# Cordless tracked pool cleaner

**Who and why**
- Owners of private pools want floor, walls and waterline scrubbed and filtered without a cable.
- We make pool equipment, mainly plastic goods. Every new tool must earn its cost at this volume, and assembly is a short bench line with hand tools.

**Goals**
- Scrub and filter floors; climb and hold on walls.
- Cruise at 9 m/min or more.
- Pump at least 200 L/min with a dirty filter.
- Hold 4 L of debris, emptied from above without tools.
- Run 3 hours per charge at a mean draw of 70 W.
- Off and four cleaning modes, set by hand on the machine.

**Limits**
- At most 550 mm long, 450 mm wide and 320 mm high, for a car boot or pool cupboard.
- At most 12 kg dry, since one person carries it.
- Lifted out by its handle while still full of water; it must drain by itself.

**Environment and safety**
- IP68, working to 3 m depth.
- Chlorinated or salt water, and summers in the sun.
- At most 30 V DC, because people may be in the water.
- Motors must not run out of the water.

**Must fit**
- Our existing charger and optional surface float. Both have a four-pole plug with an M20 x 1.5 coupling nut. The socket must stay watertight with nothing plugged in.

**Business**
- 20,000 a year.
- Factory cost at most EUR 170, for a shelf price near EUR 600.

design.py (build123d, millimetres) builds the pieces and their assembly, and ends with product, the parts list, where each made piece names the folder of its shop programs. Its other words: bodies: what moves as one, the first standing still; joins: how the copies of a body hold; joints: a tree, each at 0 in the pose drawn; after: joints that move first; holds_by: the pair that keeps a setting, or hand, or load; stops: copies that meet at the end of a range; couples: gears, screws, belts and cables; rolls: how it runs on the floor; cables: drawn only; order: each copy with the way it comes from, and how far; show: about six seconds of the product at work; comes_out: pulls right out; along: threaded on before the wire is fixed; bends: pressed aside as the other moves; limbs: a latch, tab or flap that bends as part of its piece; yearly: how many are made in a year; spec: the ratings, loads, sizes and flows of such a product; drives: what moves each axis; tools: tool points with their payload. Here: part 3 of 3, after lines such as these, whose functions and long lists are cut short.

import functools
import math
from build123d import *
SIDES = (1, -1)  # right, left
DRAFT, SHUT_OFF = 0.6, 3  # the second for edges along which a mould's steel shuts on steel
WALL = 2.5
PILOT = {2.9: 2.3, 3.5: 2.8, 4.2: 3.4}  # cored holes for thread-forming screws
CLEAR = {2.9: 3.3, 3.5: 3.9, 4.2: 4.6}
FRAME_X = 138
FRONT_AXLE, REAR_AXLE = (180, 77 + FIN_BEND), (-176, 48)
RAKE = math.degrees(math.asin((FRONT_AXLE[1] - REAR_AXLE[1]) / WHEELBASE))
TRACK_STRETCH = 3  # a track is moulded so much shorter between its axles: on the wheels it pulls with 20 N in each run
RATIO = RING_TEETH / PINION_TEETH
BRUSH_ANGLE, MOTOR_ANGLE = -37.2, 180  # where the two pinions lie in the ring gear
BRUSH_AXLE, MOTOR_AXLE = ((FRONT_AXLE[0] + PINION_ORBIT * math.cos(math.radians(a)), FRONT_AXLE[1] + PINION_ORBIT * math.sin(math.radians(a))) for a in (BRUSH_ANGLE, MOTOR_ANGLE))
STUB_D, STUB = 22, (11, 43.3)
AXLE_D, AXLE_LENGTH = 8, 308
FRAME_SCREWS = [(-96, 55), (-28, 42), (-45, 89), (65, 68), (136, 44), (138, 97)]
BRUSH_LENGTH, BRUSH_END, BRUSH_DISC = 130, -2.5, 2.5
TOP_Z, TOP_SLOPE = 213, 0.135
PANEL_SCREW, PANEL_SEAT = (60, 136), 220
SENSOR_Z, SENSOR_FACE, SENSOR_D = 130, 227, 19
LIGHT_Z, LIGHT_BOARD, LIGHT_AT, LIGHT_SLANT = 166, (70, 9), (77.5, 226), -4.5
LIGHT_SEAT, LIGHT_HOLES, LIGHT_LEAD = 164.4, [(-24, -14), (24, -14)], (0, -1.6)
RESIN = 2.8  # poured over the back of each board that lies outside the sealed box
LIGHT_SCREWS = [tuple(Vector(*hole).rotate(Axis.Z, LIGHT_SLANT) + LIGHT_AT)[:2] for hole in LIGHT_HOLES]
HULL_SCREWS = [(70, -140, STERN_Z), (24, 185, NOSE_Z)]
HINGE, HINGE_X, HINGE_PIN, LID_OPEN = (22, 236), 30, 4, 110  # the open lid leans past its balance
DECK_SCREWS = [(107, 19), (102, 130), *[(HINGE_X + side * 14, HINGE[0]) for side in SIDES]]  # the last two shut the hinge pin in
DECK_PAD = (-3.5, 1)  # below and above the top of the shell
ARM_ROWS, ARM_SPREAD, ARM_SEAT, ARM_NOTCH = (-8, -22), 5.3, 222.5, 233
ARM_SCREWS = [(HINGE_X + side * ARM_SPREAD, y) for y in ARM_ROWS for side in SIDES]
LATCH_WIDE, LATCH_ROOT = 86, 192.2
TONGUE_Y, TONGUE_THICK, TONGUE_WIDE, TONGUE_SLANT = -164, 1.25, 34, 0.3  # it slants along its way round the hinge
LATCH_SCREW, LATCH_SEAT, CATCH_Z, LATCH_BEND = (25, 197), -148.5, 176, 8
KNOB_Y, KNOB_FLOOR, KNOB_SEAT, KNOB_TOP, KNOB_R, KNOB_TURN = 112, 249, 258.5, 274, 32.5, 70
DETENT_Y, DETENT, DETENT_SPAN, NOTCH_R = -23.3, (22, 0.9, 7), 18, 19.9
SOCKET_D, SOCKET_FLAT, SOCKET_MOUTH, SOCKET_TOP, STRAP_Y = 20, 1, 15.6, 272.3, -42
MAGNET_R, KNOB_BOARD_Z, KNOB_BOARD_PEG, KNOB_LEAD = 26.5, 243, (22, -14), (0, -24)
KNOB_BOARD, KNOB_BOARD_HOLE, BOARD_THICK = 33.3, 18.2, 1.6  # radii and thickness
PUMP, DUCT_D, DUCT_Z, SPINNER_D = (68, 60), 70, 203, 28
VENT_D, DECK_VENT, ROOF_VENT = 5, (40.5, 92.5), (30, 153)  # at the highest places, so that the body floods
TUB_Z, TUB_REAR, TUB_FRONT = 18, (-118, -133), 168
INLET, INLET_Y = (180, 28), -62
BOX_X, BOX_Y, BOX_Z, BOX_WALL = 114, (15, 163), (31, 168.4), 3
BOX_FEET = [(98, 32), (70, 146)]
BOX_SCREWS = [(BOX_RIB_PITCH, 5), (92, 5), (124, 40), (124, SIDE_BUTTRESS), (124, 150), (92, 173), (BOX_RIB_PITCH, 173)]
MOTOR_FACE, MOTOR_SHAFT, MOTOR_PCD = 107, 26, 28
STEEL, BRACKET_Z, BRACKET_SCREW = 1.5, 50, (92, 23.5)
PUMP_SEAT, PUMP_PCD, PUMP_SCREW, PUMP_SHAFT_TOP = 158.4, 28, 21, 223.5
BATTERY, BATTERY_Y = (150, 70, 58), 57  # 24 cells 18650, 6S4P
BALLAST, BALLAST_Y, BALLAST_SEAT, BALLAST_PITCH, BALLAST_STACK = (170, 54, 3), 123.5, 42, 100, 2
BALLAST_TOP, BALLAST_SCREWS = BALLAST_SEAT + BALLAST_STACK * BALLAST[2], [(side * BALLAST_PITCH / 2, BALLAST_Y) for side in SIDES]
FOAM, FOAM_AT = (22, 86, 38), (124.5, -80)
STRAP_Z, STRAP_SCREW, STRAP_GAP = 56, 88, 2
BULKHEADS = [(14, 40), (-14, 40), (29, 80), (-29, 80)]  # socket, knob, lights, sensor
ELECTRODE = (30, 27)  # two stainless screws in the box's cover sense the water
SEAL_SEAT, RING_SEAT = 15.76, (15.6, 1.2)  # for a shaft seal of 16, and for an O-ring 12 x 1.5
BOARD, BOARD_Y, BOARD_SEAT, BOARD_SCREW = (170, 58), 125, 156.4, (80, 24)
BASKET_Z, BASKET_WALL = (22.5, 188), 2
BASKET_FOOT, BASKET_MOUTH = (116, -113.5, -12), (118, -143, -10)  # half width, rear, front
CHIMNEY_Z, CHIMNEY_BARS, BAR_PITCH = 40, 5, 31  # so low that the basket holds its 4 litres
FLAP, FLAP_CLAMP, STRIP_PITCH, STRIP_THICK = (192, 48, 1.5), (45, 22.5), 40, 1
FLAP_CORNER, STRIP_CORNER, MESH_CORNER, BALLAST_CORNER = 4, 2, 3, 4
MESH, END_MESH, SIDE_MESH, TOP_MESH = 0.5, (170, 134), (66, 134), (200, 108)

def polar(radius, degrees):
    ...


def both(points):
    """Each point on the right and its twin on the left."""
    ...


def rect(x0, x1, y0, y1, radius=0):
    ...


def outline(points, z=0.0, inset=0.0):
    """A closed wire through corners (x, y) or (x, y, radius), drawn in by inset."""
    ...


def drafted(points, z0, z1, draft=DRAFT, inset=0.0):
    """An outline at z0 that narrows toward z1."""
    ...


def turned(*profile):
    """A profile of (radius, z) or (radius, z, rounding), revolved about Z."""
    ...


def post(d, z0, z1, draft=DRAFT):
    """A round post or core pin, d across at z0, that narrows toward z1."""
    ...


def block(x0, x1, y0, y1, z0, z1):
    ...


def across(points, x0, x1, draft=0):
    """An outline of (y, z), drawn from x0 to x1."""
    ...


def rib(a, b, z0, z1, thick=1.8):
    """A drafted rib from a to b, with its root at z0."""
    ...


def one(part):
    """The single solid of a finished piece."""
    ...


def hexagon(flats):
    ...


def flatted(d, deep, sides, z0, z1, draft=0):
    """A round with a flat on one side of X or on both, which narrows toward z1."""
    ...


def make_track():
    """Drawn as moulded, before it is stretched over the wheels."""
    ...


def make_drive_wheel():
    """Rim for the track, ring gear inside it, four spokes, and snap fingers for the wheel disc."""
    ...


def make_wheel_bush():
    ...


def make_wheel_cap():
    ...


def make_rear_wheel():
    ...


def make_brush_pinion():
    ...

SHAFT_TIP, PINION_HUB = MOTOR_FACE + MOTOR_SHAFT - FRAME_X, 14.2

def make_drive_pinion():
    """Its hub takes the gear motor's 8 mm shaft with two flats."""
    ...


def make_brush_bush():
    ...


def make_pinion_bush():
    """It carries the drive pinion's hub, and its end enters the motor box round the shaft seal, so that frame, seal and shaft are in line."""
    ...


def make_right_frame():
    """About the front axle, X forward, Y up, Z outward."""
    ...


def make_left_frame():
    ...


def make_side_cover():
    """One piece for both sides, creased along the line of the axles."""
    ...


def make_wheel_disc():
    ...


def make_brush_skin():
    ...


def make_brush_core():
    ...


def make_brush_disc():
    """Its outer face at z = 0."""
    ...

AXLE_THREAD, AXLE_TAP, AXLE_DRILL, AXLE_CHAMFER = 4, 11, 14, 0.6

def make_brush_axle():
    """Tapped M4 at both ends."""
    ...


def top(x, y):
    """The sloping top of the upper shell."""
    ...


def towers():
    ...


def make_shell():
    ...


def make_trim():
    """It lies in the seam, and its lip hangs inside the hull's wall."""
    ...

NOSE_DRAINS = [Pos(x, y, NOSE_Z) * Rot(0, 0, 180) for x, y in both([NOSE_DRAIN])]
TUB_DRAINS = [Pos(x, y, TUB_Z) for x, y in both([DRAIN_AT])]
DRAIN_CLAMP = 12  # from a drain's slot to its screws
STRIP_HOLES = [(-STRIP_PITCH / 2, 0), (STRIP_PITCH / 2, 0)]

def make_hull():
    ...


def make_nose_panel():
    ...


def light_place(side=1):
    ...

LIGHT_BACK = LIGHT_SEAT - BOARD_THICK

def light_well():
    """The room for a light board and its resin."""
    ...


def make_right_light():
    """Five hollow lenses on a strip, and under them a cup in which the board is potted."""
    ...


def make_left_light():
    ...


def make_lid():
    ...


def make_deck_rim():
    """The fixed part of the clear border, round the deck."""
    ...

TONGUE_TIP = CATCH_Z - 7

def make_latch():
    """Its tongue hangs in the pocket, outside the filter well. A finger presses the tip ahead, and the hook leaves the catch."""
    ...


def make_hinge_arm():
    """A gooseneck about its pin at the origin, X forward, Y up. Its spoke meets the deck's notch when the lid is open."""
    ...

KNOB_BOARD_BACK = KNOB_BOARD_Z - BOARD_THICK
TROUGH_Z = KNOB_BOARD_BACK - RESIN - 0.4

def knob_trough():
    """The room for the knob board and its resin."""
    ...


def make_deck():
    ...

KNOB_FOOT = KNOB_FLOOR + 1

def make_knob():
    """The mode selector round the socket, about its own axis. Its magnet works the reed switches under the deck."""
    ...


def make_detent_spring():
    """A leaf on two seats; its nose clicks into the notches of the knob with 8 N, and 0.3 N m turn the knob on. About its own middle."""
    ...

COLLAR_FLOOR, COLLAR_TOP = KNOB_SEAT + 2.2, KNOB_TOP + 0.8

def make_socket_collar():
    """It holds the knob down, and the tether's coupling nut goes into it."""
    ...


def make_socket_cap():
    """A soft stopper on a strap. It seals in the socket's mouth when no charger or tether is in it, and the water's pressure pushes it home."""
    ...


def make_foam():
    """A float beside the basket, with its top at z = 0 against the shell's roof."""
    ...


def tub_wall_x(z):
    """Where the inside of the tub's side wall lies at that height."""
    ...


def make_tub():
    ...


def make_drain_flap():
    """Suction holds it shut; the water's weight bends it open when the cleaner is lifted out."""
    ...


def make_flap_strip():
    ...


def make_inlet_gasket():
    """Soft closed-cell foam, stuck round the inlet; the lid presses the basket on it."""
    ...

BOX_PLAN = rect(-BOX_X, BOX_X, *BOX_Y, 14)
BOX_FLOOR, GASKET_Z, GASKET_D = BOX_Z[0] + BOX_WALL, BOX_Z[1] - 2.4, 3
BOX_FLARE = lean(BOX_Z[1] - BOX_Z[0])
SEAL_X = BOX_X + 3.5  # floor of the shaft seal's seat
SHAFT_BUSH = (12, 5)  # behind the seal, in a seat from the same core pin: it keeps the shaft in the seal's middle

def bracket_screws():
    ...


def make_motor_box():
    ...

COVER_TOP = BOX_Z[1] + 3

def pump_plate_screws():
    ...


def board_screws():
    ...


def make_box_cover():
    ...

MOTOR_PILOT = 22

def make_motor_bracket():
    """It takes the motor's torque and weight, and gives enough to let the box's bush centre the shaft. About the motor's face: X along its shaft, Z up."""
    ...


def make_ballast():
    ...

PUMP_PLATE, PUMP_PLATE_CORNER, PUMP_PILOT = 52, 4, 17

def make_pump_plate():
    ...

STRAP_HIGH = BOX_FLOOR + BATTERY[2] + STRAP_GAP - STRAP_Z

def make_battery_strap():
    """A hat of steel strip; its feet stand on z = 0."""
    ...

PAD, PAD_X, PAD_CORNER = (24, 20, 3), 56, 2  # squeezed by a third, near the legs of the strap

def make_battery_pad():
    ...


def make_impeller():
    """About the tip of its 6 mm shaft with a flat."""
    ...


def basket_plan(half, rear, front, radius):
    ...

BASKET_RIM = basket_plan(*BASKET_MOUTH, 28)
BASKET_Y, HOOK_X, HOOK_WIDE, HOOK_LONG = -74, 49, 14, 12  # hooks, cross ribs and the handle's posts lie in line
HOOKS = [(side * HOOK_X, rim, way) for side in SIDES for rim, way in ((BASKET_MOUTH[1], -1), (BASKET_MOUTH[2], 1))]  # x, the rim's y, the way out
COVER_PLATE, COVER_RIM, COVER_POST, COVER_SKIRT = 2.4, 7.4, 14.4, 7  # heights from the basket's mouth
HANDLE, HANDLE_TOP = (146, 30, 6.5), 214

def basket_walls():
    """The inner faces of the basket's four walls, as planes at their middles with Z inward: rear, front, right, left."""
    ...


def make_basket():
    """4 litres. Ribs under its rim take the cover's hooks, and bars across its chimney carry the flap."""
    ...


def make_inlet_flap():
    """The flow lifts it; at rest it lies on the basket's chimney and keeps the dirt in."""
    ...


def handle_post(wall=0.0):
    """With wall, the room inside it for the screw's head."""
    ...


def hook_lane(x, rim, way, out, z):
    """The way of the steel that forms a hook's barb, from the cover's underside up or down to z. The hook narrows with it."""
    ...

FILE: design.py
def make_basket_cover():
    """Its windows show through the lid. A rim above and a skirt that enters the basket keep it stiff and tight; two cross ribs lead the handle's pull to four hooks."""
    z, barb = BASKET_Z[1], BASKET_Z[1] - HOOK_LONG - 0.2
    share = COVER_SKIRT / (z - BASKET_Z[0] - BASKET_WALL)
    throat = basket_plan(*(mouth + (foot - mouth) * share for mouth, foot in zip((*BASKET_MOUTH, 28), (*BASKET_FOOT, 18))))
    ridge = [(BASKET_MOUTH[1] + 1, z + 1), (BASKET_MOUTH[1] + 1, z + COVER_RIM - 0.4), (BASKET_Y - 15, z + COVER_POST - 0.5), (BASKET_Y + 15, z + COVER_POST - 0.5), (BASKET_MOUTH[2] - 1, z + COVER_RIM - 0.4), (BASKET_MOUTH[2] - 1, z + 1)]
    with BuildPart() as cover:
        add(drafted(BASKET_RIM, z, z + COVER_PLATE, 0, -2))
        add(drafted(BASKET_RIM, z + 1, z + COVER_RIM, DRAFT, 0.4) - drafted(BASKET_RIM, z + 1, z + COVER_RIM, -DRAFT, 2.3))
        add(drafted(throat, z, z - COVER_SKIRT, DRAFT, BASKET_WALL + 0.25) - drafted(throat, z, z - COVER_SKIRT, -DRAFT, BASKET_WALL + 2.1))
        with BuildSketch(Plane.XY.offset(z)):
            with Locations((0, BASKET_Y)):
                with GridLocations(HOOK_X, 69, 4, 2):
                    RectangleRounded(HOOK_X - 6, 29, 6)
                with GridLocations(173, 0, 2, 1):
                    RectangleRounded(17, 28, 5)
        extrude(amount=COVER_PLATE, mode=Mode.SUBTRACT)
        with GridLocations(2 * HOOK_X, 0, 2, 1):
            add(across(ridge, -2, 2) & rib((0, -150), (0, 0), z + 1, z + COVER_POST, 2.4))
            with Locations((0, BASKET_Y)):
                add(handle_post())
                add([handle_post(2), post(CLEAR[2.9], z, z + COVER_POST, 0)], mode=Mode.SUBTRACT)
        for x, rim, way in HOOKS:
            hook = [(2.45, z), (4.05, z), (3.85, barb - 5), (2.6, barb - 5), (0.6, barb - 0.8), (0.6, barb), (2.25, barb)]
            add(drafted(rect(x - HOOK_WIDE / 2 - 2.8, x + HOOK_WIDE / 2 + 2.8, rim - way * 1.5, rim + way * 4.4), z, z + COVER_RIM))
            add(hook_lane(x, rim, way, 2.45, z + COVER_RIM), mode=Mode.SUBTRACT)
            add(across([(rim + way * out, h) for out, h in hook], x - 10, x + 10) & hook_lane(x, rim, way, 6, barb - 5))
    return one(cover.part)


def make_basket_handle():
    """A bar with 17 mm for the fingers under it; it shows through the lid. Its top is at z = 0."""
    (long, wide, high), seat = HANDLE, BASKET_Z[1] + COVER_POST - HANDLE_TOP
    plan = rect(-long / 2, long / 2, -wide / 2, wide / 2, wide / 2 - 0.5)
    with BuildPart() as handle:
        add(drafted(plan, -high, 0, 3))
        fillet(handle.edges().group_by(Axis.Z)[-1], 2)
        add(drafted(plan, -high, -WALL, 3, 2.4), mode=Mode.SUBTRACT)
        with GridLocations(2 * HOOK_X, 0, 2, 1):
            add(post(6.6, -WALL, seat))
            add(post(PILOT[2.9] + 0.1, seat, -WALL), mode=Mode.SUBTRACT)
        with GridLocations(60, 0, 2, 1):
            Cylinder(VENT_D / 2, 2 * high, mode=Mode.SUBTRACT)
    return one(handle.part)


def mesh(size):
    """Woven polypropylene with 180 micron openings, drawn as a plain sheet."""
    with BuildPart() as cloth:
        with BuildSketch():
            RectangleRounded(*size, MESH_CORNER)
        extrude(amount=MESH)
    return one(cloth.part)


def make_end_mesh():
    return mesh(END_MESH)


def make_side_mesh():
    return mesh(SIDE_MESH)


def make_top_mesh():
    return mesh(TOP_MESH)


def bare_board(size, holes):
    with BuildPart() as board:
        with BuildSketch():
            RectangleRounded(*size, 2)
            for hole in holes:
                with Locations(hole):
                    Circle(1.6, mode=Mode.SUBTRACT)
        extrude(amount=BOARD_THICK)
    return one(board.part)


MAIN_HOLES = [(x, y - BOARD_Y) for x, y in board_screws()]


def make_main_board():
    return bare_board(BOARD, MAIN_HOLES)


def make_light_board():
    return bare_board(LIGHT_BOARD, [])


def make_knob_board():
    with BuildPart() as board:
        with BuildSketch():
            Circle(KNOB_BOARD)
            Circle(KNOB_BOARD_HOLE, mode=Mode.SUBTRACT)
            with Locations(*both([KNOB_BOARD_PEG])):
                Circle(1.6, mode=Mode.SUBTRACT)
        extrude(amount=BOARD_THICK)
    return one(board.part)


# ---------------------------------------------------------------- bought parts

MOTOR_LENGTH, PUMP_LENGTH = 94, 60
MOTOR_HOLES = [polar(MOTOR_PCD / 2, 45 + 90 * k) for k in range(4)]
PUMP_HOLES = [polar(PUMP_PCD / 2, 90 * k) for k in range(4)]


def make_gear_motor():
    """Planetary gearbox, motor and encoder cap; its face at z = 0."""
    with BuildPart() as motor:
        add(turned((0, -MOTOR_LENGTH), (15, -MOTOR_LENGTH), (15, -85), (17.9, -85, 1.5), (17.9, -33), (18, -33), (18, 0), (MOTOR_PILOT / 2, 0), (MOTOR_PILOT / 2, 2), (4.05, 2), (4.05, -14), (0, -14)))
        with Locations(*MOTOR_HOLES):
            add(post(3, 0, -7, 0), mode=Mode.SUBTRACT)
    return one(motor.part)


def motor_shaft(d, deep, sides, length, thread):
    with BuildPart() as shaft:
        add([post(d, -13.9, length - 10, 0), flatted(d, deep, sides, length - 10, length)])
        add(post(thread, length, length - 10, 0), mode=Mode.SUBTRACT)
    return one(shaft.part)


def make_gear_motor_shaft():
    return motor_shaft(8, 1, SIDES, MOTOR_SHAFT, 4)


def make_pump_motor():
    with BuildPart() as motor:
        add(turned((0, -PUMP_LENGTH), (21, -PUMP_LENGTH, 2), (21, 0, 1), (PUMP_PILOT / 2, 0), (PUMP_PILOT / 2, 5), (3.05, 5), (3.05, -14), (0, -14)))
        with Locations(*PUMP_HOLES):
            add(post(3, 0, -7, 0), mode=Mode.SUBTRACT)
    return one(motor.part)


PUMP_FACE = PUMP_SEAT - STEEL


def make_pump_shaft():
    return motor_shaft(6, 0.5, [1], PUMP_SHAFT_TOP - PUMP_FACE, 3)


def make_seal(shaft):
    return turned((shaft / 2 + 0.5, 0), (8, 0), (8, 5), (6.5, 5), (6.5, 2), (shaft / 2 + 1.2, 2), (shaft / 2 + 1.2, 4), (shaft / 2, 4), (shaft / 2, 3))


def make_shaft_bush():
    return turned((4.02, 0), (SHAFT_BUSH[0] / 2, 0), (SHAFT_BUSH[0] / 2, SHAFT_BUSH[1]), (4.02, SHAFT_BUSH[1]))


def make_light_resin():
    """As it sets in the cup, round the lead."""
    return one((light_well() & block(-50, 50, -10, 10, LIGHT_BACK - RESIN, LIGHT_BACK)) - Pos(*LIGHT_LEAD) * post(3, 150, 170, 0))


def make_knob_resin():
    """As it sets in the trough, round the lead."""
    return one((knob_trough() & block(-40, 40, -40, 40, KNOB_BOARD_BACK - RESIN, KNOB_BOARD_BACK)) - Pos(*KNOB_LEAD) * post(4, 230, 240, 0))


def make_gasket():
    path = outline(BOX_PLAN, 0, -BOX_FLARE - 1.9)
    return one(Solid.sweep(Face(Wire.make_circle(GASKET_D / 2, Plane(path @ 0, z_dir=path % 0))), path))


def make_battery():
    with BuildPart() as pack:
        Box(*BATTERY, align=(Align.CENTER, Align.CENTER, Align.MIN))
        fillet(pack.edges().filter_by(Axis.Y), 6)
    return one(pack.part)


def make_desiccant():
    with BuildPart() as sachet:
        Box(50, 24, 7, align=(Align.CENTER, Align.CENTER, Align.MIN))
        fillet(sachet.edges().group_by(Axis.Z)[-1], 3)
    return one(sachet.part)


def make_sensor():
    return turned((0, 0), (7.4, 0), (7.8, -0.5), (8.2, 0), (SENSOR_D / 2, 0, 0.8), (SENSOR_D / 2, -8), (11.5, -8), (11.5, -11), (4, -11), (3, -16), (0, -16))


SOCKET_Z, SOCKET_TAIL = KNOB_SEAT - WALL, 18
SOCKET_HIGH = SOCKET_TOP - SOCKET_Z


def make_socket():
    """It goes in from below with its lead, and is potted behind its pins. Its thread takes the lock nut and, above that, the coupling nut of tether or charger."""
    with BuildPart() as socket:
        add([turned((0, -SOCKET_TAIL), (4, -SOCKET_TAIL), (10, -12), (10, -3), (13.5, -3), (13.5, 0), (0, 0)), flatted(SOCKET_D, SOCKET_FLAT, [1], 0, SOCKET_HIGH)])
        add(post(SOCKET_MOUTH, SOCKET_HIGH - 11, SOCKET_HIGH, 0), mode=Mode.SUBTRACT)
        with PolarLocations(3.2, 4, 45):
            add(post(1.5, SOCKET_HIGH - 11, SOCKET_HIGH - 3, 0))
    return one(socket.part)


def make_nut(d, flats, high):
    return one(drafted(hexagon(flats), 0, high, 0) - post(d, 0, high, 0))


BULKHEAD_TAIL, ELBOW_Z, ELBOW_REACH = 12, 24, 28


def make_bulkhead():
    """An M12 panel socket and the angled plug of its lead, drawn mated as one piece."""
    with BuildPart() as bulkhead:
        add([turned((0, -BULKHEAD_TAIL), (6, -BULKHEAD_TAIL), (6, 2), (7, 2), (7, 10), (7.5, 10), (7.5, 17), (6, 17), (6, ELBOW_Z + 6.5, 3), (0, ELBOW_Z + 6.5)), drafted(hexagon(18), 0, 3, 0)])
        add(Solid.make_cone(5, 3.5, ELBOW_REACH, Plane((0, 0, ELBOW_Z), z_dir=(0, 1, 0))))
    return one(bulkhead.part)


def make_screw(d, length, head, high, point):
    """A pan head with a cross recess; the face that bears is at z = 0."""
    with BuildPart() as screw:
        add(turned((0, -length), (d * (0.1 if point > 1 else 0.38), -length), (d / 2, point - length), (d / 2, 0), (head / 2, 0), (head / 2, high * 0.55), (head * 0.33, high), (0, high)))
        with Locations((0, 0, high)), PolarLocations(0, 2, angular_range=180):
            Box(d * 0.9, d * 0.2, high, mode=Mode.SUBTRACT)
    return one(screw.part)


def make_tapping_screw(d, length):
    return make_screw(d, length, round(1.9 * d, 1), round(0.83 * d, 1), 0.8 * d)


def make_washer():
    return turned((2.15, 0), (6, 0), (6, 1), (2.15, 1))


def make_pin():
    return turned((0, 0), (1.6, 0), (2, 0.4), (2, 19.6), (1.6, 20), (0, 20))


def make_magnet():
    return post(6, 0, 3, 0)


def make_o_ring(bore, cord):
    return Solid.make_torus((bore + cord) / 2, cord / 2)


# ---------------------------------------------------------------- places

UP, DOWN, AHEAD, ASTERN, RIGHT, LEFT = (0, 0, 1), (0, 0, -1), (0, 1, 0), (0, -1, 0), (1, 0, 0), (-1, 0, 0)


def facing(way, *point):
    """A place at a point, with its Z that way."""
    return Plane(point, z_dir=way).location


def outboard(side, axle, spin=0.0, station=0.0):
    """A place on an axle, with Z outward and X turned up from ahead by spin."""
    return Plane((side * (FRAME_X + station), *axle), x_dir=(0, *polar(1, spin)), z_dir=(side, 0, 0)).location


def in_mesh(angle):
    """How far a pinion is turned that meshes with the ring gear at that angle."""
    return angle - (angle - RAKE) * RATIO


MOTOR_SPIN, MOTOR_STATION = in_mesh(MOTOR_ANGLE), MOTOR_FACE - FRAME_X
BRUSHES = [(side, axle, spin) for axle, spin in ((BRUSH_AXLE, in_mesh(BRUSH_ANGLE)), (REAR_AXLE, RAKE + 180)) for side in SIDES]
BRUSH_MIDDLE = BRUSH_END - BRUSH_DISC - BRUSH_LENGTH / 2
AXLE_END = AXLE_LENGTH / 2 - FRAME_X
DRAINS = TUB_DRAINS + NOSE_DRAINS
FLAP_STRIPS = [drain * Pos(0, DRAIN_CLAMP, -FLAP[2]) * Rot(180, 0, 0) for drain in DRAINS] + [Pos(x, INLET_Y + y, CHIMNEY_Z + FLAP[2]) for x, y in both([FLAP_CLAMP])]

if __name__ == "__main__":
    track, drive_wheel, rear_wheel, side_cover, wheel_disc = make_track(), make_drive_wheel(), make_rear_wheel(), make_side_cover(), make_wheel_disc()
    drive_pinion, brush_pinion, wheel_bush, brush_bush, wheel_cap = make_drive_pinion(), make_brush_pinion(), make_wheel_bush(), make_brush_bush(), make_wheel_cap()
    skin, core, brush_disc, axle, ballast, foam = make_brush_skin(), make_brush_core(), make_brush_disc(), make_brush_axle(), make_ballast(), make_foam()
    gear_motor, gear_shaft, bracket, pump_motor, pump_shaft = make_gear_motor(), make_gear_motor_shaft(), make_motor_bracket(), make_pump_motor(), make_pump_shaft()
    pump_plate, impeller, drive_seal, pump_seal, battery_pad = make_pump_plate(), make_impeller(), make_seal(8), make_seal(6), make_battery_pad()
    bulkhead, bulkhead_ring, bulkhead_nut = make_bulkhead(), make_o_ring(12, 1.5), make_nut(12, 18, 6)
    drain_flap, flap_strip, end_mesh, side_mesh, light_board = make_drain_flap(), make_flap_strip(), make_end_mesh(), make_side_mesh(), make_light_board()
    hinge_arm, pin, washer, pinion_bush, shaft_bush, light_resin = make_hinge_arm(), make_pin(), make_washer(), make_pinion_bush(), make_shaft_bush(), make_light_resin()
    electrode, electrode_nut = make_screw(4, 10, 8, 3.1, 0.48), make_nut(4, 7, 3.2)
    st29, st35, st42 = make_tapping_screw(2.9, 9.5), make_tapping_screw(3.5, 13), make_tapping_screw(4.2, 13)
    m3_short, m3, m4 = make_screw(3, 6, 5.6, 2.4, 0.36), make_screw(3, 10, 5.6, 2.4, 0.36), make_screw(4, 10, 8, 3.1, 0.48)
    walls = basket_walls()

    assembly = Compound(children=[
        Pos() * make_tub(),  # Tub-1
        outboard(1, FRONT_AXLE) * make_right_frame(),  # Right frame-1
        outboard(-1, FRONT_AXLE) * make_left_frame(),  # Left frame-1
        *[facing((-side, 0, 0), side * tub_wall_x(z), y, z) * st35 for side in SIDES for y, z in FRAME_SCREWS],  # Frame screw
        *[drain * Pos(0, 0, -FLAP[2]) * drain_flap for drain in DRAINS],  # Drain flap
        *[place * flap_strip for place in FLAP_STRIPS],  # Flap strip
        *[place * Pos(x, y, STRIP_THICK) * st29 for place in FLAP_STRIPS for x, y in STRIP_HOLES],  # Flap screw
        Pos(0, INLET_Y, TUB_Z + WALL) * make_inlet_gasket(),  # Inlet gasket-1

        *[outboard(side, FRONT_AXLE, RAKE) * Pos(-TRACK_STRETCH / 2, 0) * track for side in SIDES],  # Track
        *[outboard(side, FRONT_AXLE, RAKE) * drive_wheel for side in SIDES],  # Drive wheel
        *[outboard(side, FRONT_AXLE) * wheel_bush for side in SIDES],  # Wheel bush
        *[outboard(side, FRONT_AXLE, 0, STUB[1]) * wheel_cap for side in SIDES],  # Wheel cap
        *[outboard(side, FRONT_AXLE, 0, STUB[1] + WALL) * st42 for side in SIDES],  # Wheel screw
        *[outboard(side, FRONT_AXLE, RAKE) * side_cover for side in SIDES],  # Side cover
        *[outboard(side, FRONT_AXLE) * wheel_disc for side in SIDES],  # Wheel disc
        *[outboard(side, MOTOR_AXLE, MOTOR_SPIN) * drive_pinion for side in SIDES],  # Drive pinion
        *[outboard(side, MOTOR_AXLE) * pinion_bush for side in SIDES],  # Pinion bush
        *[outboard(side, MOTOR_AXLE, 0, SHAFT_TIP + 3) * m4 for side in SIDES],  # Pinion screw

        *[outboard(*brush) * brush_pinion for brush in BRUSHES[:2]],  # Brush pinion
        *[outboard(*brush) * rear_wheel for brush in BRUSHES[2:]],  # Rear wheel
        *[outboard(*brush) * brush_bush for brush in BRUSHES],  # Brush bush
        *[outboard(*brush, BRUSH_MIDDLE) * skin for brush in BRUSHES],  # Brush skin
        *[outboard(*brush, BRUSH_MIDDLE) * core for brush in BRUSHES],  # Brush core
        *[outboard(*brush, BRUSH_MIDDLE) * Rot(turn, 0, 0) * Pos(0, 0, BRUSH_END - BRUSH_MIDDLE) * brush_disc for turn in (0, 180) for brush in BRUSHES],  # Brush disc
        *[facing(RIGHT, 0, *place) * axle for place in (BRUSH_AXLE, REAR_AXLE)],  # Brush axle
        *[outboard(*brush, AXLE_END) * washer for brush in BRUSHES],  # Axle washer
        *[outboard(*brush, AXLE_END + 1) * m4 for brush in BRUSHES],  # Axle screw

        Pos() * make_motor_box(),  # Motor box-1
        *[facing(DOWN, x, y, TUB_Z) * st35 for x, y in both(BOX_FEET)],  # Foot screw
        *[outboard(side, MOTOR_AXLE, 0, SEAL_X - FRAME_X) * drive_seal for side in SIDES],  # Drive seal
        *[outboard(side, MOTOR_AXLE, 0, SEAL_X - SHAFT_BUSH[1] - FRAME_X) * shaft_bush for side in SIDES],  # Shaft bush
        *[outboard(side, MOTOR_AXLE, 0, MOTOR_STATION) * gear_motor for side in SIDES],  # Gear motor
        *[outboard(side, MOTOR_AXLE, MOTOR_SPIN, MOTOR_STATION) * gear_shaft for side in SIDES],  # Gear motor shaft
        *[Pos(side * MOTOR_FACE, *MOTOR_AXLE) * Rot(0, 0, 90 - 90 * side) * bracket for side in SIDES],  # Motor bracket
        *[outboard(side, MOTOR_AXLE, 0, MOTOR_STATION + STEEL) * Pos(*hole) * m3_short for side in SIDES for hole in MOTOR_HOLES],  # Motor screw
        *[Pos(x, y, BRACKET_Z + STEEL) * st35 for x, y in bracket_screws()],  # Bracket screw
        Pos(0, BATTERY_Y, BOX_FLOOR) * make_battery(),  # Battery-1
        *[Pos(side * PAD_X, BATTERY_Y, STRAP_Z + STRAP_HIGH - PAD[2]) * battery_pad for side in SIDES],  # Battery pad
        Pos(0, BATTERY_Y, STRAP_Z) * make_battery_strap(),  # Battery strap-1
        *[Pos(side * STRAP_SCREW, BATTERY_Y, STRAP_Z + STEEL) * st35 for side in SIDES],  # Strap screw
        *[Pos(0, BALLAST_Y, BALLAST_SEAT + k * BALLAST[2]) * ballast for k in range(BALLAST_STACK)],  # Ballast
        *[Pos(x, y, BALLAST_TOP) * st35 for x, y in BALLAST_SCREWS],  # Ballast screw
        Pos(0, BALLAST_Y, BALLAST_TOP) * make_desiccant(),  # Desiccant-1
        Pos(0, 0, (GASKET_Z + BOX_Z[1]) / 2) * make_gasket(),  # Box gasket-1
        Pos() * make_box_cover(),  # Box cover-1
        *[Pos(x, y, COVER_TOP) * st35 for x, y in both(BOX_SCREWS)],  # Box screw
        *[Pos(x, y, COVER_TOP) * pump_seal for x, y in both([PUMP])],  # Pump seal
        *[Pos(x, y, PUMP_FACE) * pump_motor for x, y in both([PUMP])],  # Pump motor
        *[Pos(x, y, PUMP_FACE) * pump_shaft for x, y in both([PUMP])],  # Pump shaft
        *[Pos(x, y, PUMP_FACE) * pump_plate for x, y in both([PUMP])],  # Pump plate
        *[Pos(x, y, PUMP_SEAT) * Pos(*hole) * m3_short for x, y in both([PUMP]) for hole in PUMP_HOLES],  # Pump screw
        *[facing(DOWN, x, y, PUMP_FACE) * st29 for x, y in pump_plate_screws()],  # Plate screw
        *[Pos(x, y, PUMP_SHAFT_TOP) * impeller for x, y in both([PUMP])],  # Impeller
        *[Pos(x, y, PUMP_SHAFT_TOP + 3) * m3 for x, y in both([PUMP])],  # Impeller screw
        *[Pos(x, y, COVER_TOP) * bulkhead for x, y in BULKHEADS],  # Bulkhead
        *[Pos(x, y, COVER_TOP - RING_SEAT[1] / 2) * bulkhead_ring for x, y in BULKHEADS],  # Bulkhead ring
        *[Pos(x, y, BOX_Z[1] - 6) * bulkhead_nut for x, y in BULKHEADS],  # Bulkhead nut
        *[Pos(x, y, COVER_TOP) * electrode for x, y in both([ELECTRODE])],  # Electrode
        *[Pos(x, y, BOX_Z[1] - 3.2) * electrode_nut for x, y in both([ELECTRODE])],  # Electrode nut
        Pos(0, BOARD_Y, BOARD_SEAT) * Rot(0, 180, 0) * make_main_board(),  # Main board-1
        *[facing(DOWN, x, y, BOARD_SEAT - BOARD_THICK) * st29 for x, y in board_screws()],  # Board screw

        Pos() * make_hull(),  # Hull-1
        *[facing(DOWN, x, y, z - 3) * st35 for x, y, z in both(HULL_SCREWS)],  # Hull screw
        Pos() * make_nose_panel(),  # Nose panel-1
        *[facing(ASTERN, x, PANEL_SEAT - WALL, z) * st35 for x, z in both([PANEL_SCREW])],  # Panel screw
        facing(AHEAD, 0, SENSOR_FACE, SENSOR_Z) * make_sensor(),  # Sensor-1
        Pos() * make_shell(),  # Shell-1
        *[Plane((x, y, top(x, y) - WALL), x_dir=(x, 0, 0), z_dir=(0, -TOP_SLOPE, 1)).location * foam for x, y in both([FOAM_AT])],  # Foam
        *[facing(DOWN, x, y, z - 3.7) * st35 for x, y, z in towers()],  # Shell screw
        Pos() * make_trim(),  # Trim-1
        Pos() * make_right_light(),  # Right light-1
        Pos() * make_left_light(),  # Left light-1

        *[light_place(side) * Pos(0, 0, LIGHT_BACK) * light_board for side in SIDES],  # Light board
        *[light_place(side) * light_resin for side in SIDES],  # Light resin
        *[facing(DOWN, x, y, LIGHT_Z) * st29 for x, y in both(LIGHT_SCREWS)],  # Light screw
        Pos() * make_deck_rim(),  # Deck rim-1
        Pos() * make_deck(),  # Deck-1
        *[facing(DOWN, x, y, top(x, y) + DECK_PAD[0]) * st35 for x, y in both(DECK_SCREWS)],  # Deck screw
        Pos(0, KNOB_Y) * make_knob(),  # Knob-1
        Pos(0, KNOB_Y + MAGNET_R, KNOB_FOOT) * make_magnet(),  # Magnet-1
        Pos(0, KNOB_Y + DETENT_Y, KNOB_FLOOR + DETENT[2] / 2) * make_detent_spring(),  # Detent spring-1
        Pos(0, KNOB_Y) * make_socket_collar(),  # Socket collar-1
        Pos(0, KNOB_Y, SOCKET_Z) * make_socket(),  # Socket-1
        Pos(0, KNOB_Y, COLLAR_FLOOR) * make_nut(SOCKET_D, 24, 4),  # Socket nut-1
        Pos(0, KNOB_Y) * make_socket_cap(),  # Socket cap-1
        Pos(0, KNOB_Y, KNOB_BOARD_BACK) * make_knob_board(),  # Knob board-1
        Pos(0, KNOB_Y) * make_knob_resin(),  # Knob resin-1

        Pos() * make_lid(),  # Lid-1
        Pos() * make_latch(),  # Latch-1
        *[facing(AHEAD, x, LATCH_SEAT + 2.2, z) * st29 for x, z in both([LATCH_SCREW])],  # Latch screw
        *[Plane.YZ.location * Pos(*HINGE, side * HINGE_X) * hinge_arm for side in SIDES],  # Hinge arm
        *[facing(RIGHT, side * HINGE_X - 10, *HINGE) * pin for side in SIDES],  # Hinge pin
        *[facing(DOWN, x, y, ARM_SEAT - WALL) * st29 for x, y in both(ARM_SCREWS)],  # Arm screw

        Pos() * make_basket(),  # Basket-1
        Pos() * make_basket_cover(),  # Basket cover-1
        Pos(0, BASKET_Y, HANDLE_TOP) * make_basket_handle(),  # Basket handle-1
        *[facing(DOWN, side * HOOK_X, BASKET_Y, BASKET_Z[1] + COVER_POST - 2) * st29 for side in SIDES],  # Handle screw
        *[wall.location * end_mesh for wall in walls[:2]],  # End mesh
        *[wall.location * side_mesh for wall in walls[2:]],  # Side mesh
        Pos(0, BASKET_Y, BASKET_Z[1] - MESH) * make_top_mesh(),  # Top mesh-1
        Pos(0, INLET_Y, CHIMNEY_Z) * make_inlet_flap(),  # Inlet flap-1
    ])


# ---------------------------------------------------------------- product

WHITE, BLUE, GREY, DARK, BLACK = "#dde3ec plastic", "#1a6fc0 plastic", "#5f6468 plastic", "#3c3f42 plastic", "#232527 plastic"
HANDS = {1: ("right", 1), 2: ("left", -1)}  # a copy's number: its side
GEAR_MOTOR = "planetary gear motor 36 mm, 24 V 15 W, 51:1, 137 rpm, 1 N m, with Hall encoder"
PUMP_MOTOR = "brushless motor 42 x 60, 24 V 25 W, 2600 rpm, two ball bearings"


def copies(name, *numbers):
    return [f"{name}-{n}" for n in numbers]


def all_of(name, count):
    return copies(name, *range(1, count + 1))


def made(name, material, finish, **more):
    return {name: {"folder": name.lower().replace(" ", "_"), "material": material, "finish": finish, **more}}


def screws(size, *names):
    return {f"{name} screw": {"bought": size, "material": "stainless steel 316", "finish": "stainless steel"} for name in names}


def tapped(d, pitch, points, z0, z1):
    return [{"male": False, "d": d, "pitch": pitch, "from": [x, y, z0], "to": [x, y, z1]} for x, y in points]


def put(names, way=None, travel=40, **more):
    return {"put": [names] if isinstance(names, str) else names, **({"from": way, "travel": travel} if way else {}), **more}


def group(name, *steps):
    return {"group": name, "steps": list(steps)}


def cable(d, colour, *points):
    return {"d": d, "finish": f"{colour} rubber", "through": [["chassis", point, way] for point, way in points]}


def brush_copies(n):
    return [f"Brush skin-{n}", f"Brush core-{n}", *copies("Brush disc", n, n + 4)]


def axle_copies(n):
    return [f"Brush axle-{n}", *copies("Axle washer", 2 * n - 1, 2 * n), *copies("Axle screw", 2 * n - 1, 2 * n)]


def hinge(name, at, axis, **more):
    return {"name": name, "type": "hinge", "on": "chassis", "moves": name, "at": at, "axis": axis, **more}


LID_COPIES = ["Lid-1", "Latch-1", *all_of("Latch screw", 2), *all_of("Hinge arm", 2), *all_of("Arm screw", 8)]
PLUG_Z = BOARD_SEAT - BOARD_THICK
PLUGS = {"battery": (0, 103), "socket": (20, 103), "knob": (-21, 103), "lights": (39, 103), "sensor": (-42, 103), "pump": (60, 103), "drive": (38, 147), "water": (74, 130)}  # on the main board


def under_light(side):
    return tuple((light_place(side) * Pos(*LIGHT_LEAD, LIGHT_BACK)).position)


def elbow(bulkhead):
    """Where a lead leaves its plug on the box's cover."""
    x, y = BULKHEADS[bulkhead]
    return (x, y + ELBOW_REACH, COVER_TOP + ELBOW_Z), AHEAD


def into_box(bulkhead, plug, low):
    """From a bulkhead down into the box and up to its plug on the main board."""
    (x, y), (u, v) = BULKHEADS[bulkhead], PLUGS[plug]
    reach = math.hypot(u - x, v - y) / 2
    return [((x, y, COVER_TOP - BULKHEAD_TAIL), DOWN), ((x, y, low + reach), DOWN), (((x + u) / 2, (y + v) / 2, low), (u - x, v - y, 0)), ((u, v, low + reach), UP), ((u, v, PLUG_Z), UP)]


product = {
    "name": "Cordless tracked pool cleaner",
    "yearly": 20000,
    "pieces": {
        **made("Tub", "ABS", DARK), **made("Right frame", "ABS", DARK), **made("Left frame", "ABS", DARK),
        **made("Hull", "ASA", WHITE), **made("Shell", "ASA", WHITE), **made("Deck", "ASA", WHITE), **made("Trim", "ASA", BLUE), **made("Nose panel", "PC-ABS", GREY),
        **made("Lid", "PC", "#c0c9d6 frosted translucent plastic"), **made("Deck rim", "PC", "#c0c9d6 frosted translucent plastic"), **made("Latch", "acetal (POM)", BLUE), **made("Hinge arm", "PBT-GF30", WHITE),
        **made("Right light", "PC", "#22b0f5 plastic"), **made("Left light", "PC", "#22b0f5 plastic"),
        **made("Knob", "ASA", WHITE), **made("Detent spring", "acetal (POM)", "white plastic", flexible=True), **made("Socket collar", "PA6-GF30", GREY), **made("Socket cap", "silicone", "#55595c rubber"),
        **made("Track", "TPU", "#505458 rubber"), **made("Side cover", "ASA", WHITE), **made("Wheel disc", "ASA", WHITE),
        **made("Drive wheel", "acetal (POM)", DARK), **made("Rear wheel", "acetal (POM)", DARK), **made("Drive pinion", "acetal (POM)", "white plastic"), **made("Brush pinion", "acetal (POM)", "white plastic"),
        **made("Wheel bush", "HDPE", "white plastic"), **made("Brush bush", "HDPE", "white plastic"), **made("Pinion bush", "HDPE", "white plastic"), **made("Wheel cap", "acetal (POM)", DARK),
        **made("Brush skin", "TPE", "#2c2e30 rubber"), **made("Brush core", "ABS", BLACK), **made("Brush disc", "acetal (POM)", BLUE),
        **made("Brush axle", "stainless steel 316", "stainless steel", threads=[*tapped(4, 0.7, [(0, 0)], AXLE_LENGTH / 2, AXLE_LENGTH / 2 - AXLE_TAP), *tapped(4, 0.7, [(0, 0)], -AXLE_LENGTH / 2, AXLE_TAP - AXLE_LENGTH / 2)]),
        **made("Ballast", "galvanised steel DX51D", "zinc steel"), **made("Foam", "foam", "white foam"), **made("Drain flap", "silicone", "#55595c rubber"), **made("Flap strip", "stainless steel 316", "stainless steel"),
        **made("Motor box", "PP-GF30", BLACK), **made("Box cover", "PP-GF30", BLACK), **made("Impeller", "PP-GF30", BLUE),
        **made("Motor bracket", "galvanised steel DX51D", "zinc steel"), **made("Pump plate", "galvanised steel DX51D", "zinc steel"), **made("Battery strap", "galvanised steel DX51D", "zinc steel"),
        **made("Battery pad", "foam", "black foam"), **made("Inlet gasket", "foam", "black foam"),
        **made("Basket", "PP", WHITE), **made("Basket cover", "PP", WHITE), **made("Basket handle", "ASA", BLUE), **made("Inlet flap", "silicone", "#55595c rubber"),
        **made("End mesh", "PP", "#a9b1ba plastic"), **made("Side mesh", "PP", "#a9b1ba plastic"), **made("Top mesh", "PP", "#a9b1ba plastic"),
        **made("Main board", "FR4", "green"), **made("Light board", "FR4", "white"), **made("Knob board", "FR4", "green"),
        "Gear motor": {"bought": GEAR_MOTOR, "finish": "zinc steel", "grams": 400, "threads": tapped(3, 0.5, MOTOR_HOLES, 0, -7)},
        "Gear motor shaft": {"bought": GEAR_MOTOR, "material": "stainless steel 316", "finish": "stainless steel", "grams": 15, "threads": tapped(4, 0.7, [(0, 0)], MOTOR_SHAFT, MOTOR_SHAFT - 10)},
        "Pump motor": {"bought": PUMP_MOTOR, "finish": "blackened steel", "grams": 380, "threads": tapped(3, 0.5, PUMP_HOLES, 0, -7)},
        "Pump shaft": {"bought": PUMP_MOTOR, "material": "stainless steel 316", "finish": "stainless steel", "grams": 18, "threads": tapped(3, 0.5, [(0, 0)], PUMP_SHAFT_TOP - PUMP_FACE, PUMP_SHAFT_TOP - PUMP_FACE - 10)},
        "Battery": {"bought": "lithium-ion battery pack 6S4P 18650, 21.6 V 10.4 Ah 225 Wh, with protection board (no charge under 0 or over 45 C) and thermistor", "finish": "blue plastic", "grams": 1220},
        "Drive seal": {"bought": "radial shaft seal 8 x 16 x 5, FKM, stainless spring", "material": "rubber FKM", "finish": "brown rubber", "grams": 2},
        "Pump seal": {"bought": "radial shaft seal 6 x 16 x 5, FKM, stainless spring", "material": "rubber FKM", "finish": "brown rubber", "grams": 2},
        "Box gasket": {"bought": "O-ring 233 x 3, EPDM", "material": "rubber EPDM", "finish": "black rubber", "grams": 6},
        "Shaft bush": {"bought": "sintered bronze bush 8 x 12 x 5, oiled", "material": "sintered bronze", "finish": "bronze", "grams": 2},
        **{f"{name} resin": {"bought": "two-part polyurethane potting resin, poured", "finish": BLACK, "grams": grams} for name, grams in (("Light", 2), ("Knob", 8))},
        "Electrode": {"bought": "self-sealing screw M4 x 10, A4, with an O-ring in its head", "material": "stainless steel 316", "finish": "stainless steel", "grams": 1.8,
                      "threads": [{"male": True, "d": 4, "pitch": 0.7, "from": [0, 0, 0], "to": [0, 0, -10]}]},
        "Electrode nut": {"bought": "ISO4032 M4", "material": "stainless steel 316", "finish": "stainless steel"},
        "Desiccant": {"bought": "silica gel sachet 5 g, self-adhesive", "finish": "white plastic", "grams": 6},
        "Sensor": {"bought": "potted underwater ultrasonic range sensor 19 mm, 5 V, IP68", "finish": GREY, "grams": 12},
        "Socket": {"bought": "rear-mounted panel socket M20 with screw coupling, 4 poles, 5 A, IP68 also when unplugged, with moulded-on lead", "finish": BLACK, "grams": 18,
                   "threads": [{"male": True, "d": SOCKET_D, "pitch": 1.5, "from": [0, 0, SOCKET_HIGH], "to": [0, 0, 0]}]},
        "Socket nut": {"bought": "lock nut for panel sockets M20 x 1.5, 24 across flats", "material": "PA6", "finish": BLACK, "grams": 1.5, "threads": tapped(SOCKET_D, 1.5, [(0, 0)], 4, 0)},
        "Bulkhead": {"bought": "panel connector M12 with leads and angled plug, 6 poles, 4 A, IP68", "finish": BLACK, "grams": 20,
                     "threads": [{"male": True, "d": 12, "pitch": 1.5, "from": [0, 0, 0], "to": [0, 0, -BULKHEAD_TAIL]}]},
        "Bulkhead ring": {"bought": "ORING 12x1.5", "material": "rubber EPDM"}, "Bulkhead nut": {"bought": "ISO4035 M12x1.5", "material": "PA6", "finish": BLACK},
        "Magnet": {"bought": "MAGNET 6x3"},  # epoxy-coated
        "Hinge pin": {"bought": "ISO2338 4x20", "material": "stainless steel 316", "finish": "stainless steel"},
        "Axle washer": {"bought": "large washer ISO 7093, 4.3 x 12 x 1, A4", "material": "stainless steel 316", "finish": "stainless steel", "grams": 0.8},
        **screws("TAPPING 2.9x9.5", "Flap", "Plate", "Board", "Light", "Handle", "Latch", "Arm"),
        **screws("TAPPING 3.5x13", "Frame", "Ballast", "Foot", "Bracket", "Strap", "Box", "Hull", "Panel", "Shell", "Deck"),
        **screws("TAPPING 4.2x13", "Wheel"),
        **screws("ISO7045 M3x6", "Motor", "Pump"), **screws("ISO7045 M3x10", "Impeller"), **screws("ISO7045 M4x10", "Pinion", "Axle"),  # each with a locking patch
    },
    "bodies": {
        "chassis": ["Tub-1"],
        **{f"{hand} wheel": [f"Drive wheel-{n}", f"Wheel bush-{n}", f"Wheel disc-{n}"] for n, (hand, side) in HANDS.items()},
        **{f"{hand} pinion": [f"Drive pinion-{n}", f"Gear motor shaft-{n}", f"Pinion screw-{n}"] for n, (hand, side) in HANDS.items()},
        # Both halves of a brush turn freely on their axle, which is counted with the right half
        **{f"{hand} front brush": [f"Brush pinion-{n}", *brush_copies(n), *axle_copies(1) * (side > 0)] for n, (hand, side) in HANDS.items()},
        **{f"{hand} rear brush": [f"Rear wheel-{n}", *brush_copies(n + 2), *axle_copies(2) * (side > 0)] for n, (hand, side) in HANDS.items()},
        **{f"{hand} impeller": [f"Impeller-{n}", f"Pump shaft-{n}", f"Impeller screw-{n}"] for n, (hand, side) in HANDS.items()},
        "lid": LID_COPIES,
        "knob": ["Knob-1", "Magnet-1"],
        "basket": ["Basket-1", "Basket cover-1", "Basket handle-1", *all_of("Handle screw", 2), "Top mesh-1", *all_of("End mesh", 2), *all_of("Side mesh", 2), "Inlet flap-1", *copies("Flap strip", 5, 6), *copies("Flap screw", 9, 10, 11, 12)],
    },
    "joins": [
        *[[f"{a}-{n}", f"{b}-{n}", how] for n in HANDS for a, b, how in (("Wheel bush", "Drive wheel", "press"), ("Wheel disc", "Drive wheel", "snap"))],
        ["Side cover-1", "Right frame-1", "snap"], ["Side cover-2", "Left frame-1", "snap"],
        *[[f"{a}-{n}", f"{b}-1", how] for n in HANDS for a, b, how in (("Drive seal", "Motor box", "press"), ("Shaft bush", "Motor box", "press"), ("Pump seal", "Box cover", "press"), ("Foam", "Shell", "glue"), ("End mesh", "Basket", "weld"), ("Side mesh", "Basket", "weld"))],
        *[[f"Brush bush-{n}", "Right frame-1" if n % 2 else "Left frame-1", "press"] for n in range(1, 5)],
        *[[copy, f"Brush core-{n}", "press"] for n in range(1, 5) for copy in (f"Brush skin-{n}", *copies("Brush disc", n, n + 4))],
        ["Magnet-1", "Knob-1", "glue"], ["Deck rim-1", "Shell-1", "glue"], ["Sensor-1", "Nose panel-1", "glue"], ["Socket cap-1", "Socket-1", "press"], ["Inlet gasket-1", "Tub-1", "glue"],
        *[join for n, (hand, side) in HANDS.items() for join in ([f"Pinion bush-{n}", f"{hand.title()} frame-1", "press"], [f"Light resin-{n}", f"{hand.title()} light-1", "glue"], [f"Light resin-{n}", f"Light board-{n}", "glue"])],
        ["Knob resin-1", "Deck-1", "glue"], ["Knob resin-1", "Knob board-1", "glue"],
        ["Basket cover-1", "Basket-1", "snap"], ["Top mesh-1", "Basket cover-1", "weld"], *[[pad, "Battery strap-1", "glue"] for pad in all_of("Battery pad", 2)], ["Desiccant-1", f"Ballast-{BALLAST_STACK}", "glue"],
    ],
    "joints": [
        *[hinge(f"{hand} {name}", (side * (FRAME_X + 15), *axle), LEFT) for hand, side in HANDS.values() for name, axle in (("wheel", FRONT_AXLE), ("front brush", BRUSH_AXLE), ("rear brush", REAR_AXLE), ("pinion", MOTOR_AXLE))],
        *[hinge(f"{hand} impeller", (side * PUMP[0], PUMP[1], PUMP_SHAFT_TOP), UP) for hand, side in HANDS.values()],
        hinge("lid", (0, *HINGE), LEFT, range=[0, LID_OPEN], after={"latch": LATCH_BEND}, holds_by="hand"),
        hinge("knob", (0, KNOB_Y, KNOB_SEAT), UP, range=[-KNOB_TURN, KNOB_TURN], holds_by=["Detent spring-1", "Knob-1"]),
        {"name": "basket", "type": "slide", "on": "chassis", "moves": "basket", "at": (0, BASKET_Y, 100), "axis": UP, "range": [0, 190], "comes_out": True, "holds_by": "hand", "after": {"latch": LATCH_BEND, "lid": LID_OPEN}},
    ],
    "limbs": [{"name": "latch", "of": "Latch-1", "box": [(-TONGUE_WIDE / 2 - 1, TONGUE_Y - 1, TONGUE_TIP - 1), (TONGUE_WIDE / 2 + 1, TONGUE_Y + 10, LATCH_ROOT - 0.5)], "at": (0, TONGUE_Y + TONGUE_THICK / 2, LATCH_ROOT), "axis": RIGHT, "range": [0, LATCH_BEND]}],
    "bends": [["Detent spring-1", "Knob-1"]],
    "stops": [
        {"joint": "lid", "at": 0, "between": ["Lid-1", "Shell-1"]}, {"joint": "lid", "at": LID_OPEN, "between": ["Hinge arm-1", "Deck-1"]},
        *[{"joint": "knob", "at": side * KNOB_TURN, "between": ["Knob-1", "Deck-1"]} for side in SIDES],
        {"joint": "basket", "at": 0, "between": ["Basket-1", "Tub-1"]},
    ],
    "couples": [couple for n, (hand, side) in HANDS.items() for couple in (
        {"follows": f"{hand} pinion", "drive": f"{hand} wheel", "ratio": RATIO, "between": [f"Drive pinion-{n}", f"Drive wheel-{n}"]},
        {"follows": f"{hand} front brush", "drive": f"{hand} wheel", "ratio": RATIO, "between": [f"Brush pinion-{n}", f"Drive wheel-{n}"]},
        {"follows": f"{hand} rear brush", "drive": f"{hand} wheel", "between": [f"Rear wheel-{n}", f"Drive wheel-{n}"], "belt": f"Track-{n}"})],
    "drives": [drive for n, (hand, side) in HANDS.items() for drive in (
        {"joint": f"{hand} wheel", "by": [f"Gear motor-{n}", f"Gear motor shaft-{n}"], "rated": 3, "peak": 5.5, "speed": 143},
        {"joint": f"{hand} impeller", "by": [f"Pump motor-{n}", f"Pump shaft-{n}"], "rated": 0.09, "peak": 0.15, "speed": 14040})],
    "tools": [{"on": "Basket-1", "at": (0, INLET_Y, TUB_Z), "payload_kg": 2}],
    "rolls": {"along": AHEAD, "wheels": [[f"{hand} rear brush", f"Brush skin-{n + 2}"] for n, (hand, side) in HANDS.items()], "driven_by": "right rear brush"},
    # Rails: VBAT, 21.6 V (25.2 V full) from the pack, 3.3 A at work and 6.5 A at most, fused at 8 A and switched by a MOSFET; +5V, 0.7 A, from a TPS5430 step-down; +3V3, 0.4 A, from a regulator.
    # Each gear motor: a DRV8871 bridge limited to 1.2 A, on a six-core lead with its encoder. Each pump motor: a three-phase DRV10983 driver, 2 A, on a three-core lead.
    # Knob board: four reed switches, on a five-core lead. Each of them turns the MOSFET on; at off none is closed, and drives, controller and sensors are cut from the pack.
    # Socket: charger plus and minus through a diode and a 3 A fuse to the pack, whose protection board refuses a hot or cold charge, and two data cores for the float.
    # Lights: +5V through a resettable fuse and a transistor, to the right board and on to the left. Sensor: +5V behind the same fuse, trigger and echo.
    # Electrodes: a lead each to the controller, which runs no motor while they are dry. The gyroscope is on the main board. No brakes, no fan.
    "cables": [
        # Inside the box. The leads of battery and gear motors lie in loops, so that the cover lifts 100 mm before they are unplugged.
        cable(5, "red", ((0, 84, BOX_FLOOR + BATTERY[2]), UP), ((0, 66, 110), ASTERN), ((0, 46, 106), ASTERN), ((0, 30, 122), UP), ((0, 46, 138), AHEAD), ((0, 85, 134), AHEAD),
              ((*PLUGS["battery"], 152), UP), ((*PLUGS["battery"], PLUG_Z), UP)),
        *[cable(4, "black", ((side * 16, MOTOR_AXLE[0], MOTOR_AXLE[1] + 15), UP), ((side * 32, 130, 108), (side, 0, 0)), ((side * 76, 130, 108), (side, 0, 0)), ((side * 90, 138, 122), (0, 0.5, 1)),
                ((side * 76, 147, 136), (-side, 0, 0)), ((side * 53, 147, 136), (-side, 0, 0)), ((side * PLUGS["drive"][0], PLUGS["drive"][1], 151), UP), ((side * PLUGS["drive"][0], PLUGS["drive"][1], PLUG_Z), UP)) for side in SIDES],
        *[cable(4, "black", ((side * PUMP[0], PUMP[1] + 21, 106), AHEAD), ((side * PLUGS["pump"][0], PLUGS["pump"][1], 130), UP), ((side * PLUGS["pump"][0], PLUGS["pump"][1], PLUG_Z), UP)) for side in SIDES],
        cable(5, "blue", *into_box(0, "socket", 108)), cable(4, "grey", *into_box(1, "knob", 108)), cable(3, "black", *into_box(2, "lights", 128)), cable(4, "black", *into_box(3, "sensor", 128)),
        *[cable(1.5, "white", ((x, y, COVER_TOP - 10), DOWN), ((x, y + 12, 146), AHEAD), ((x / 3 + 20, 92, 143 - side * 2), AHEAD), ((PLUGS["water"][0] - 12, 122 + side, 143 - side * 2), RIGHT),
                ((PLUGS["water"][0] + side, PLUGS["water"][1], PLUG_Z), UP)) for side, (x, y) in zip(SIDES, both([ELECTRODE]))],
        # Outside it, with slack for holding the shell as high above the hull: the plugs then stand free, 25 mm above the hull's rim.
        cable(5, "blue", elbow(0), ((14, 138, 192), AHEAD), ((11, 154, 208), (-0.2, 0, 1)), ((6, 138, 222), (-0.2, -1, 0)), ((3, 128, 222), (-0.25, -1, 0)), ((0, KNOB_Y, SOCKET_Z - SOCKET_TAIL), UP)),
        cable(4, "grey", elbow(1), ((-14, 134, 191), AHEAD), ((-13, 147, 204), UP), ((-11, 134, 217), (0.1, -1, 0)), ((-5, 106, 217), (0.25, -1, 0)), ((0, KNOB_Y + KNOB_LEAD[1], TROUGH_Z), UP), ((0, KNOB_Y + KNOB_LEAD[1], KNOB_BOARD_BACK), UP)),
        cable(3, "black", elbow(2), ((29, 160, 200), AHEAD), ((30, 188, 182), (0, 0.6, -1)), ((32, 200, 160), (0, 1, -1)), ((46, 216, 147), RIGHT), ((62, 222, 147), RIGHT), (under_light(1), UP)),
        cable(3, "black", (under_light(1), DOWN), ((60, 224, 146), LEFT), ((-60, 224, 146), LEFT), (under_light(-1), UP)),
        cable(4, "black", elbow(3), ((-20, 160, 199), (0.4, 1, 0)), ((0, 190, 172), DOWN), ((0, 190, 152), DOWN), ((0, SENSOR_FACE - 16, SENSOR_Z), AHEAD)),
    ],
    "order": [
        put("Tub-1"),
        put(all_of("Drain flap", 2), DOWN), put(all_of("Flap strip", 2), DOWN), put(all_of("Flap screw", 4), DOWN), put("Inlet gasket-1", UP),
        *[step for n, (hand, side) in HANDS.items() for out in [(side, 0, 0)] for step in (
            group(f"{hand} frame", put(f"{hand.title()} frame-1"), put(copies("Brush bush", n, n + 2), out)),
            put(f"@{hand} frame", out), put(copies("Frame screw", *range(6 * n - 5, 6 * n + 1)), (-side, 0, 0), 20),
            group(f"{hand} motor", put([f"Gear motor-{n}", f"Gear motor shaft-{n}"]), put(f"Motor bracket-{n}", out, 60), put(copies("Motor screw", *range(4 * n - 3, 4 * n + 1)), out)),
            group(f"{hand} pump", put([f"Pump motor-{n}", f"Pump shaft-{n}"]), put(f"Pump plate-{n}", UP, 80), put(copies("Pump screw", *range(4 * n - 3, 4 * n + 1)), UP)))],
        group("box cover", put("Box cover-1"), put(all_of("Pump seal", 2), UP), put(all_of("Bulkhead ring", 4), UP), put(all_of("Bulkhead", 4), UP), put(all_of("Bulkhead nut", 4), DOWN),
              put(all_of("Electrode", 2), UP), put(all_of("Electrode nut", 2), DOWN),
              put("@right pump", DOWN, 90), put("@left pump", DOWN, 90),
              put(all_of("Plate screw", 8), DOWN, 80), put("Main board-1", DOWN), put(all_of("Board screw", 4), DOWN)),
        group("box", put("Motor box-1"), put("Shaft bush-1", RIGHT), put("Shaft bush-2", LEFT), put("Drive seal-1", RIGHT), put("Drive seal-2", LEFT),
              *[put(plate, UP, 150) for plate in all_of("Ballast", BALLAST_STACK)], put(all_of("Ballast screw", 2), UP, 150), put("Desiccant-1", UP, 150),
              *[put(f"@{hand} motor", path=[(-side * 22, 0, 0), (0, 0, 130)]) for hand, side in HANDS.values()], put(all_of("Bracket screw", 4), UP, 140),
              put("Battery-1", UP, 150), group("strap", put("Battery strap-1"), put(all_of("Battery pad", 2), DOWN, 50)), put("@strap", UP, 130), put(all_of("Strap screw", 2), UP, 130),
              put("Box gasket-1", UP), put("@box cover", UP, 90), put(all_of("Box screw", 14), UP), put(all_of("Impeller", 2), UP), put(all_of("Impeller screw", 2), UP)),
        put("@box", UP, 110), put("Pinion bush-1", RIGHT), put("Pinion bush-2", LEFT), put(all_of("Foot screw", 4), DOWN),
        group("basket", put("Basket-1"), put("Inlet flap-1", UP, 150), put(copies("Flap strip", 5, 6), UP, 150), put(copies("Flap screw", 9, 10, 11, 12), UP, 160),
              *[put(copy, path=[inward, (0, 0, 170)]) for copy, inward in (("End mesh-1", (0, 3, 0)), ("End mesh-2", (0, -3, 0)), ("Side mesh-1", (-3, 0, 0)), ("Side mesh-2", (3, 0, 0)))],
              group("basket cover", put("Basket cover-1"), put("Basket handle-1", UP), put(all_of("Handle screw", 2), DOWN), put("Top mesh-1", DOWN)), put("@basket cover", UP)),
        group("lid", put("Lid-1"), put("Latch-1", ASTERN), put(all_of("Latch screw", 2), AHEAD, 14),
              *[step for n in HANDS for step in (group(f"arm {n}", put(f"Hinge arm-{n}"), put(f"Hinge pin-{n}", RIGHT)), put(f"@arm {n}", DOWN, 60))], put(all_of("Arm screw", 8), DOWN)),
        group("deck", put("Deck-1"), put("Knob board-1", DOWN, 50), put("Knob resin-1", in_place="poured"), put("Detent spring-1", UP), group("knob", put("Knob-1"), put("Magnet-1", DOWN)), put("@knob", UP),
              put("Socket collar-1", UP), put("Socket-1", DOWN, 70), put("Socket nut-1", UP), put("Socket cap-1", UP)),
        group("hull", put("Hull-1"), put(copies("Drain flap", 3, 4), DOWN), put(copies("Flap strip", 3, 4), DOWN), put(copies("Flap screw", 5, 6, 7, 8), DOWN),
              group("nose", put("Nose panel-1"), put("Sensor-1", ASTERN)), put("@nose", AHEAD), put(all_of("Panel screw", 2), ASTERN, 20)),
        put("@hull", UP, 170), put(all_of("Hull screw", 4), DOWN, 110), put("@basket", UP, 170),
        *[group(f"{hand} light", put(f"{hand.title()} light-1"), put(f"Light board-{n}", DOWN), put(f"Light resin-{n}", in_place="poured")) for n, (hand, side) in HANDS.items()],
        group("top", put("Shell-1"), put(all_of("Foam", 2), DOWN, 60), put("@right light", DOWN), put("@left light", DOWN), put(all_of("Light screw", 4), DOWN), put("Deck rim-1", UP),
              put("@lid", path=[(0, -25 * TONGUE_SLANT, 25), (0, 0, 45)]), put("@deck", UP, 70), put(all_of("Deck screw", 8), DOWN, 90), put("Trim-1", DOWN)),
        put("@top", UP, 110), put(all_of("Shell screw", len(towers())), DOWN, 200),  # its three leads are plugged in before it is lowered
        *[group(f"brush {n}", put(f"Brush core-{n}"), put(f"Brush skin-{n}", RIGHT, 140), put(f"Brush disc-{n}", (side, 0, 0)), put(f"Brush disc-{n + 4}", (-side, 0, 0))) for n, (side, axle, spin) in enumerate(BRUSHES, 1)],
        *[put(f"@brush {n}", DOWN, 100) for n in range(1, 5)],
        put(all_of("Brush axle", 2), RIGHT, 360),
        # The two screws of an axle are tightened against each other, while both ends are open.
        *[step for n, (hand, side) in HANDS.items() for out in [(side, 0, 0)] for step in (
            put([f"Brush pinion-{n}", f"Rear wheel-{n}", f"Drive pinion-{n}"], out, 70), put(copies("Axle washer", n, n + 2), out), put([*copies("Axle screw", n, n + 2), f"Pinion screw-{n}"], out, 60))],
        # A track is laid round the small wheel and rolled on to the large one.
        *[step for n, (hand, side) in HANDS.items() for out in [(side, 0, 0)] for step in (
            group(f"{hand} wheel", put(f"Drive wheel-{n}"), put(f"Wheel bush-{n}", (-side, 0, 0))), put(f"@{hand} wheel", out, 50), put(f"Wheel cap-{n}", out), put(f"Wheel screw-{n}", out),
            put(f"Track-{n}", in_place="wound"), put(f"Side cover-{n}", out), put(f"Wheel disc-{n}", out))],
    ],
    "show": [
        {"move": {"knob": 60}, "seconds": 0.6},
        {"light": True, "seconds": 0.3},
        {"move": {"right wheel": 240, "left wheel": 240, "right impeller": 2880, "left impeller": 2880}, "seconds": 1.8, "steady": True},
        {"move": {"right wheel": 0, "left wheel": 0, "right impeller": 5760, "left impeller": 5760}, "seconds": 1.8, "steady": True},
        {"move": {"knob": 0, "latch": LATCH_BEND}, "seconds": 0.5},
        {"move": {"lid": LID_OPEN}, "seconds": 1},
        {"move": {"basket": 170}, "seconds": 1},
    ],
    "spec": {"size": [395, 495, 280], "grams": 10800, "volts": 25.2, "watts": 70, "ip": 68, "run_hours": 3},
}
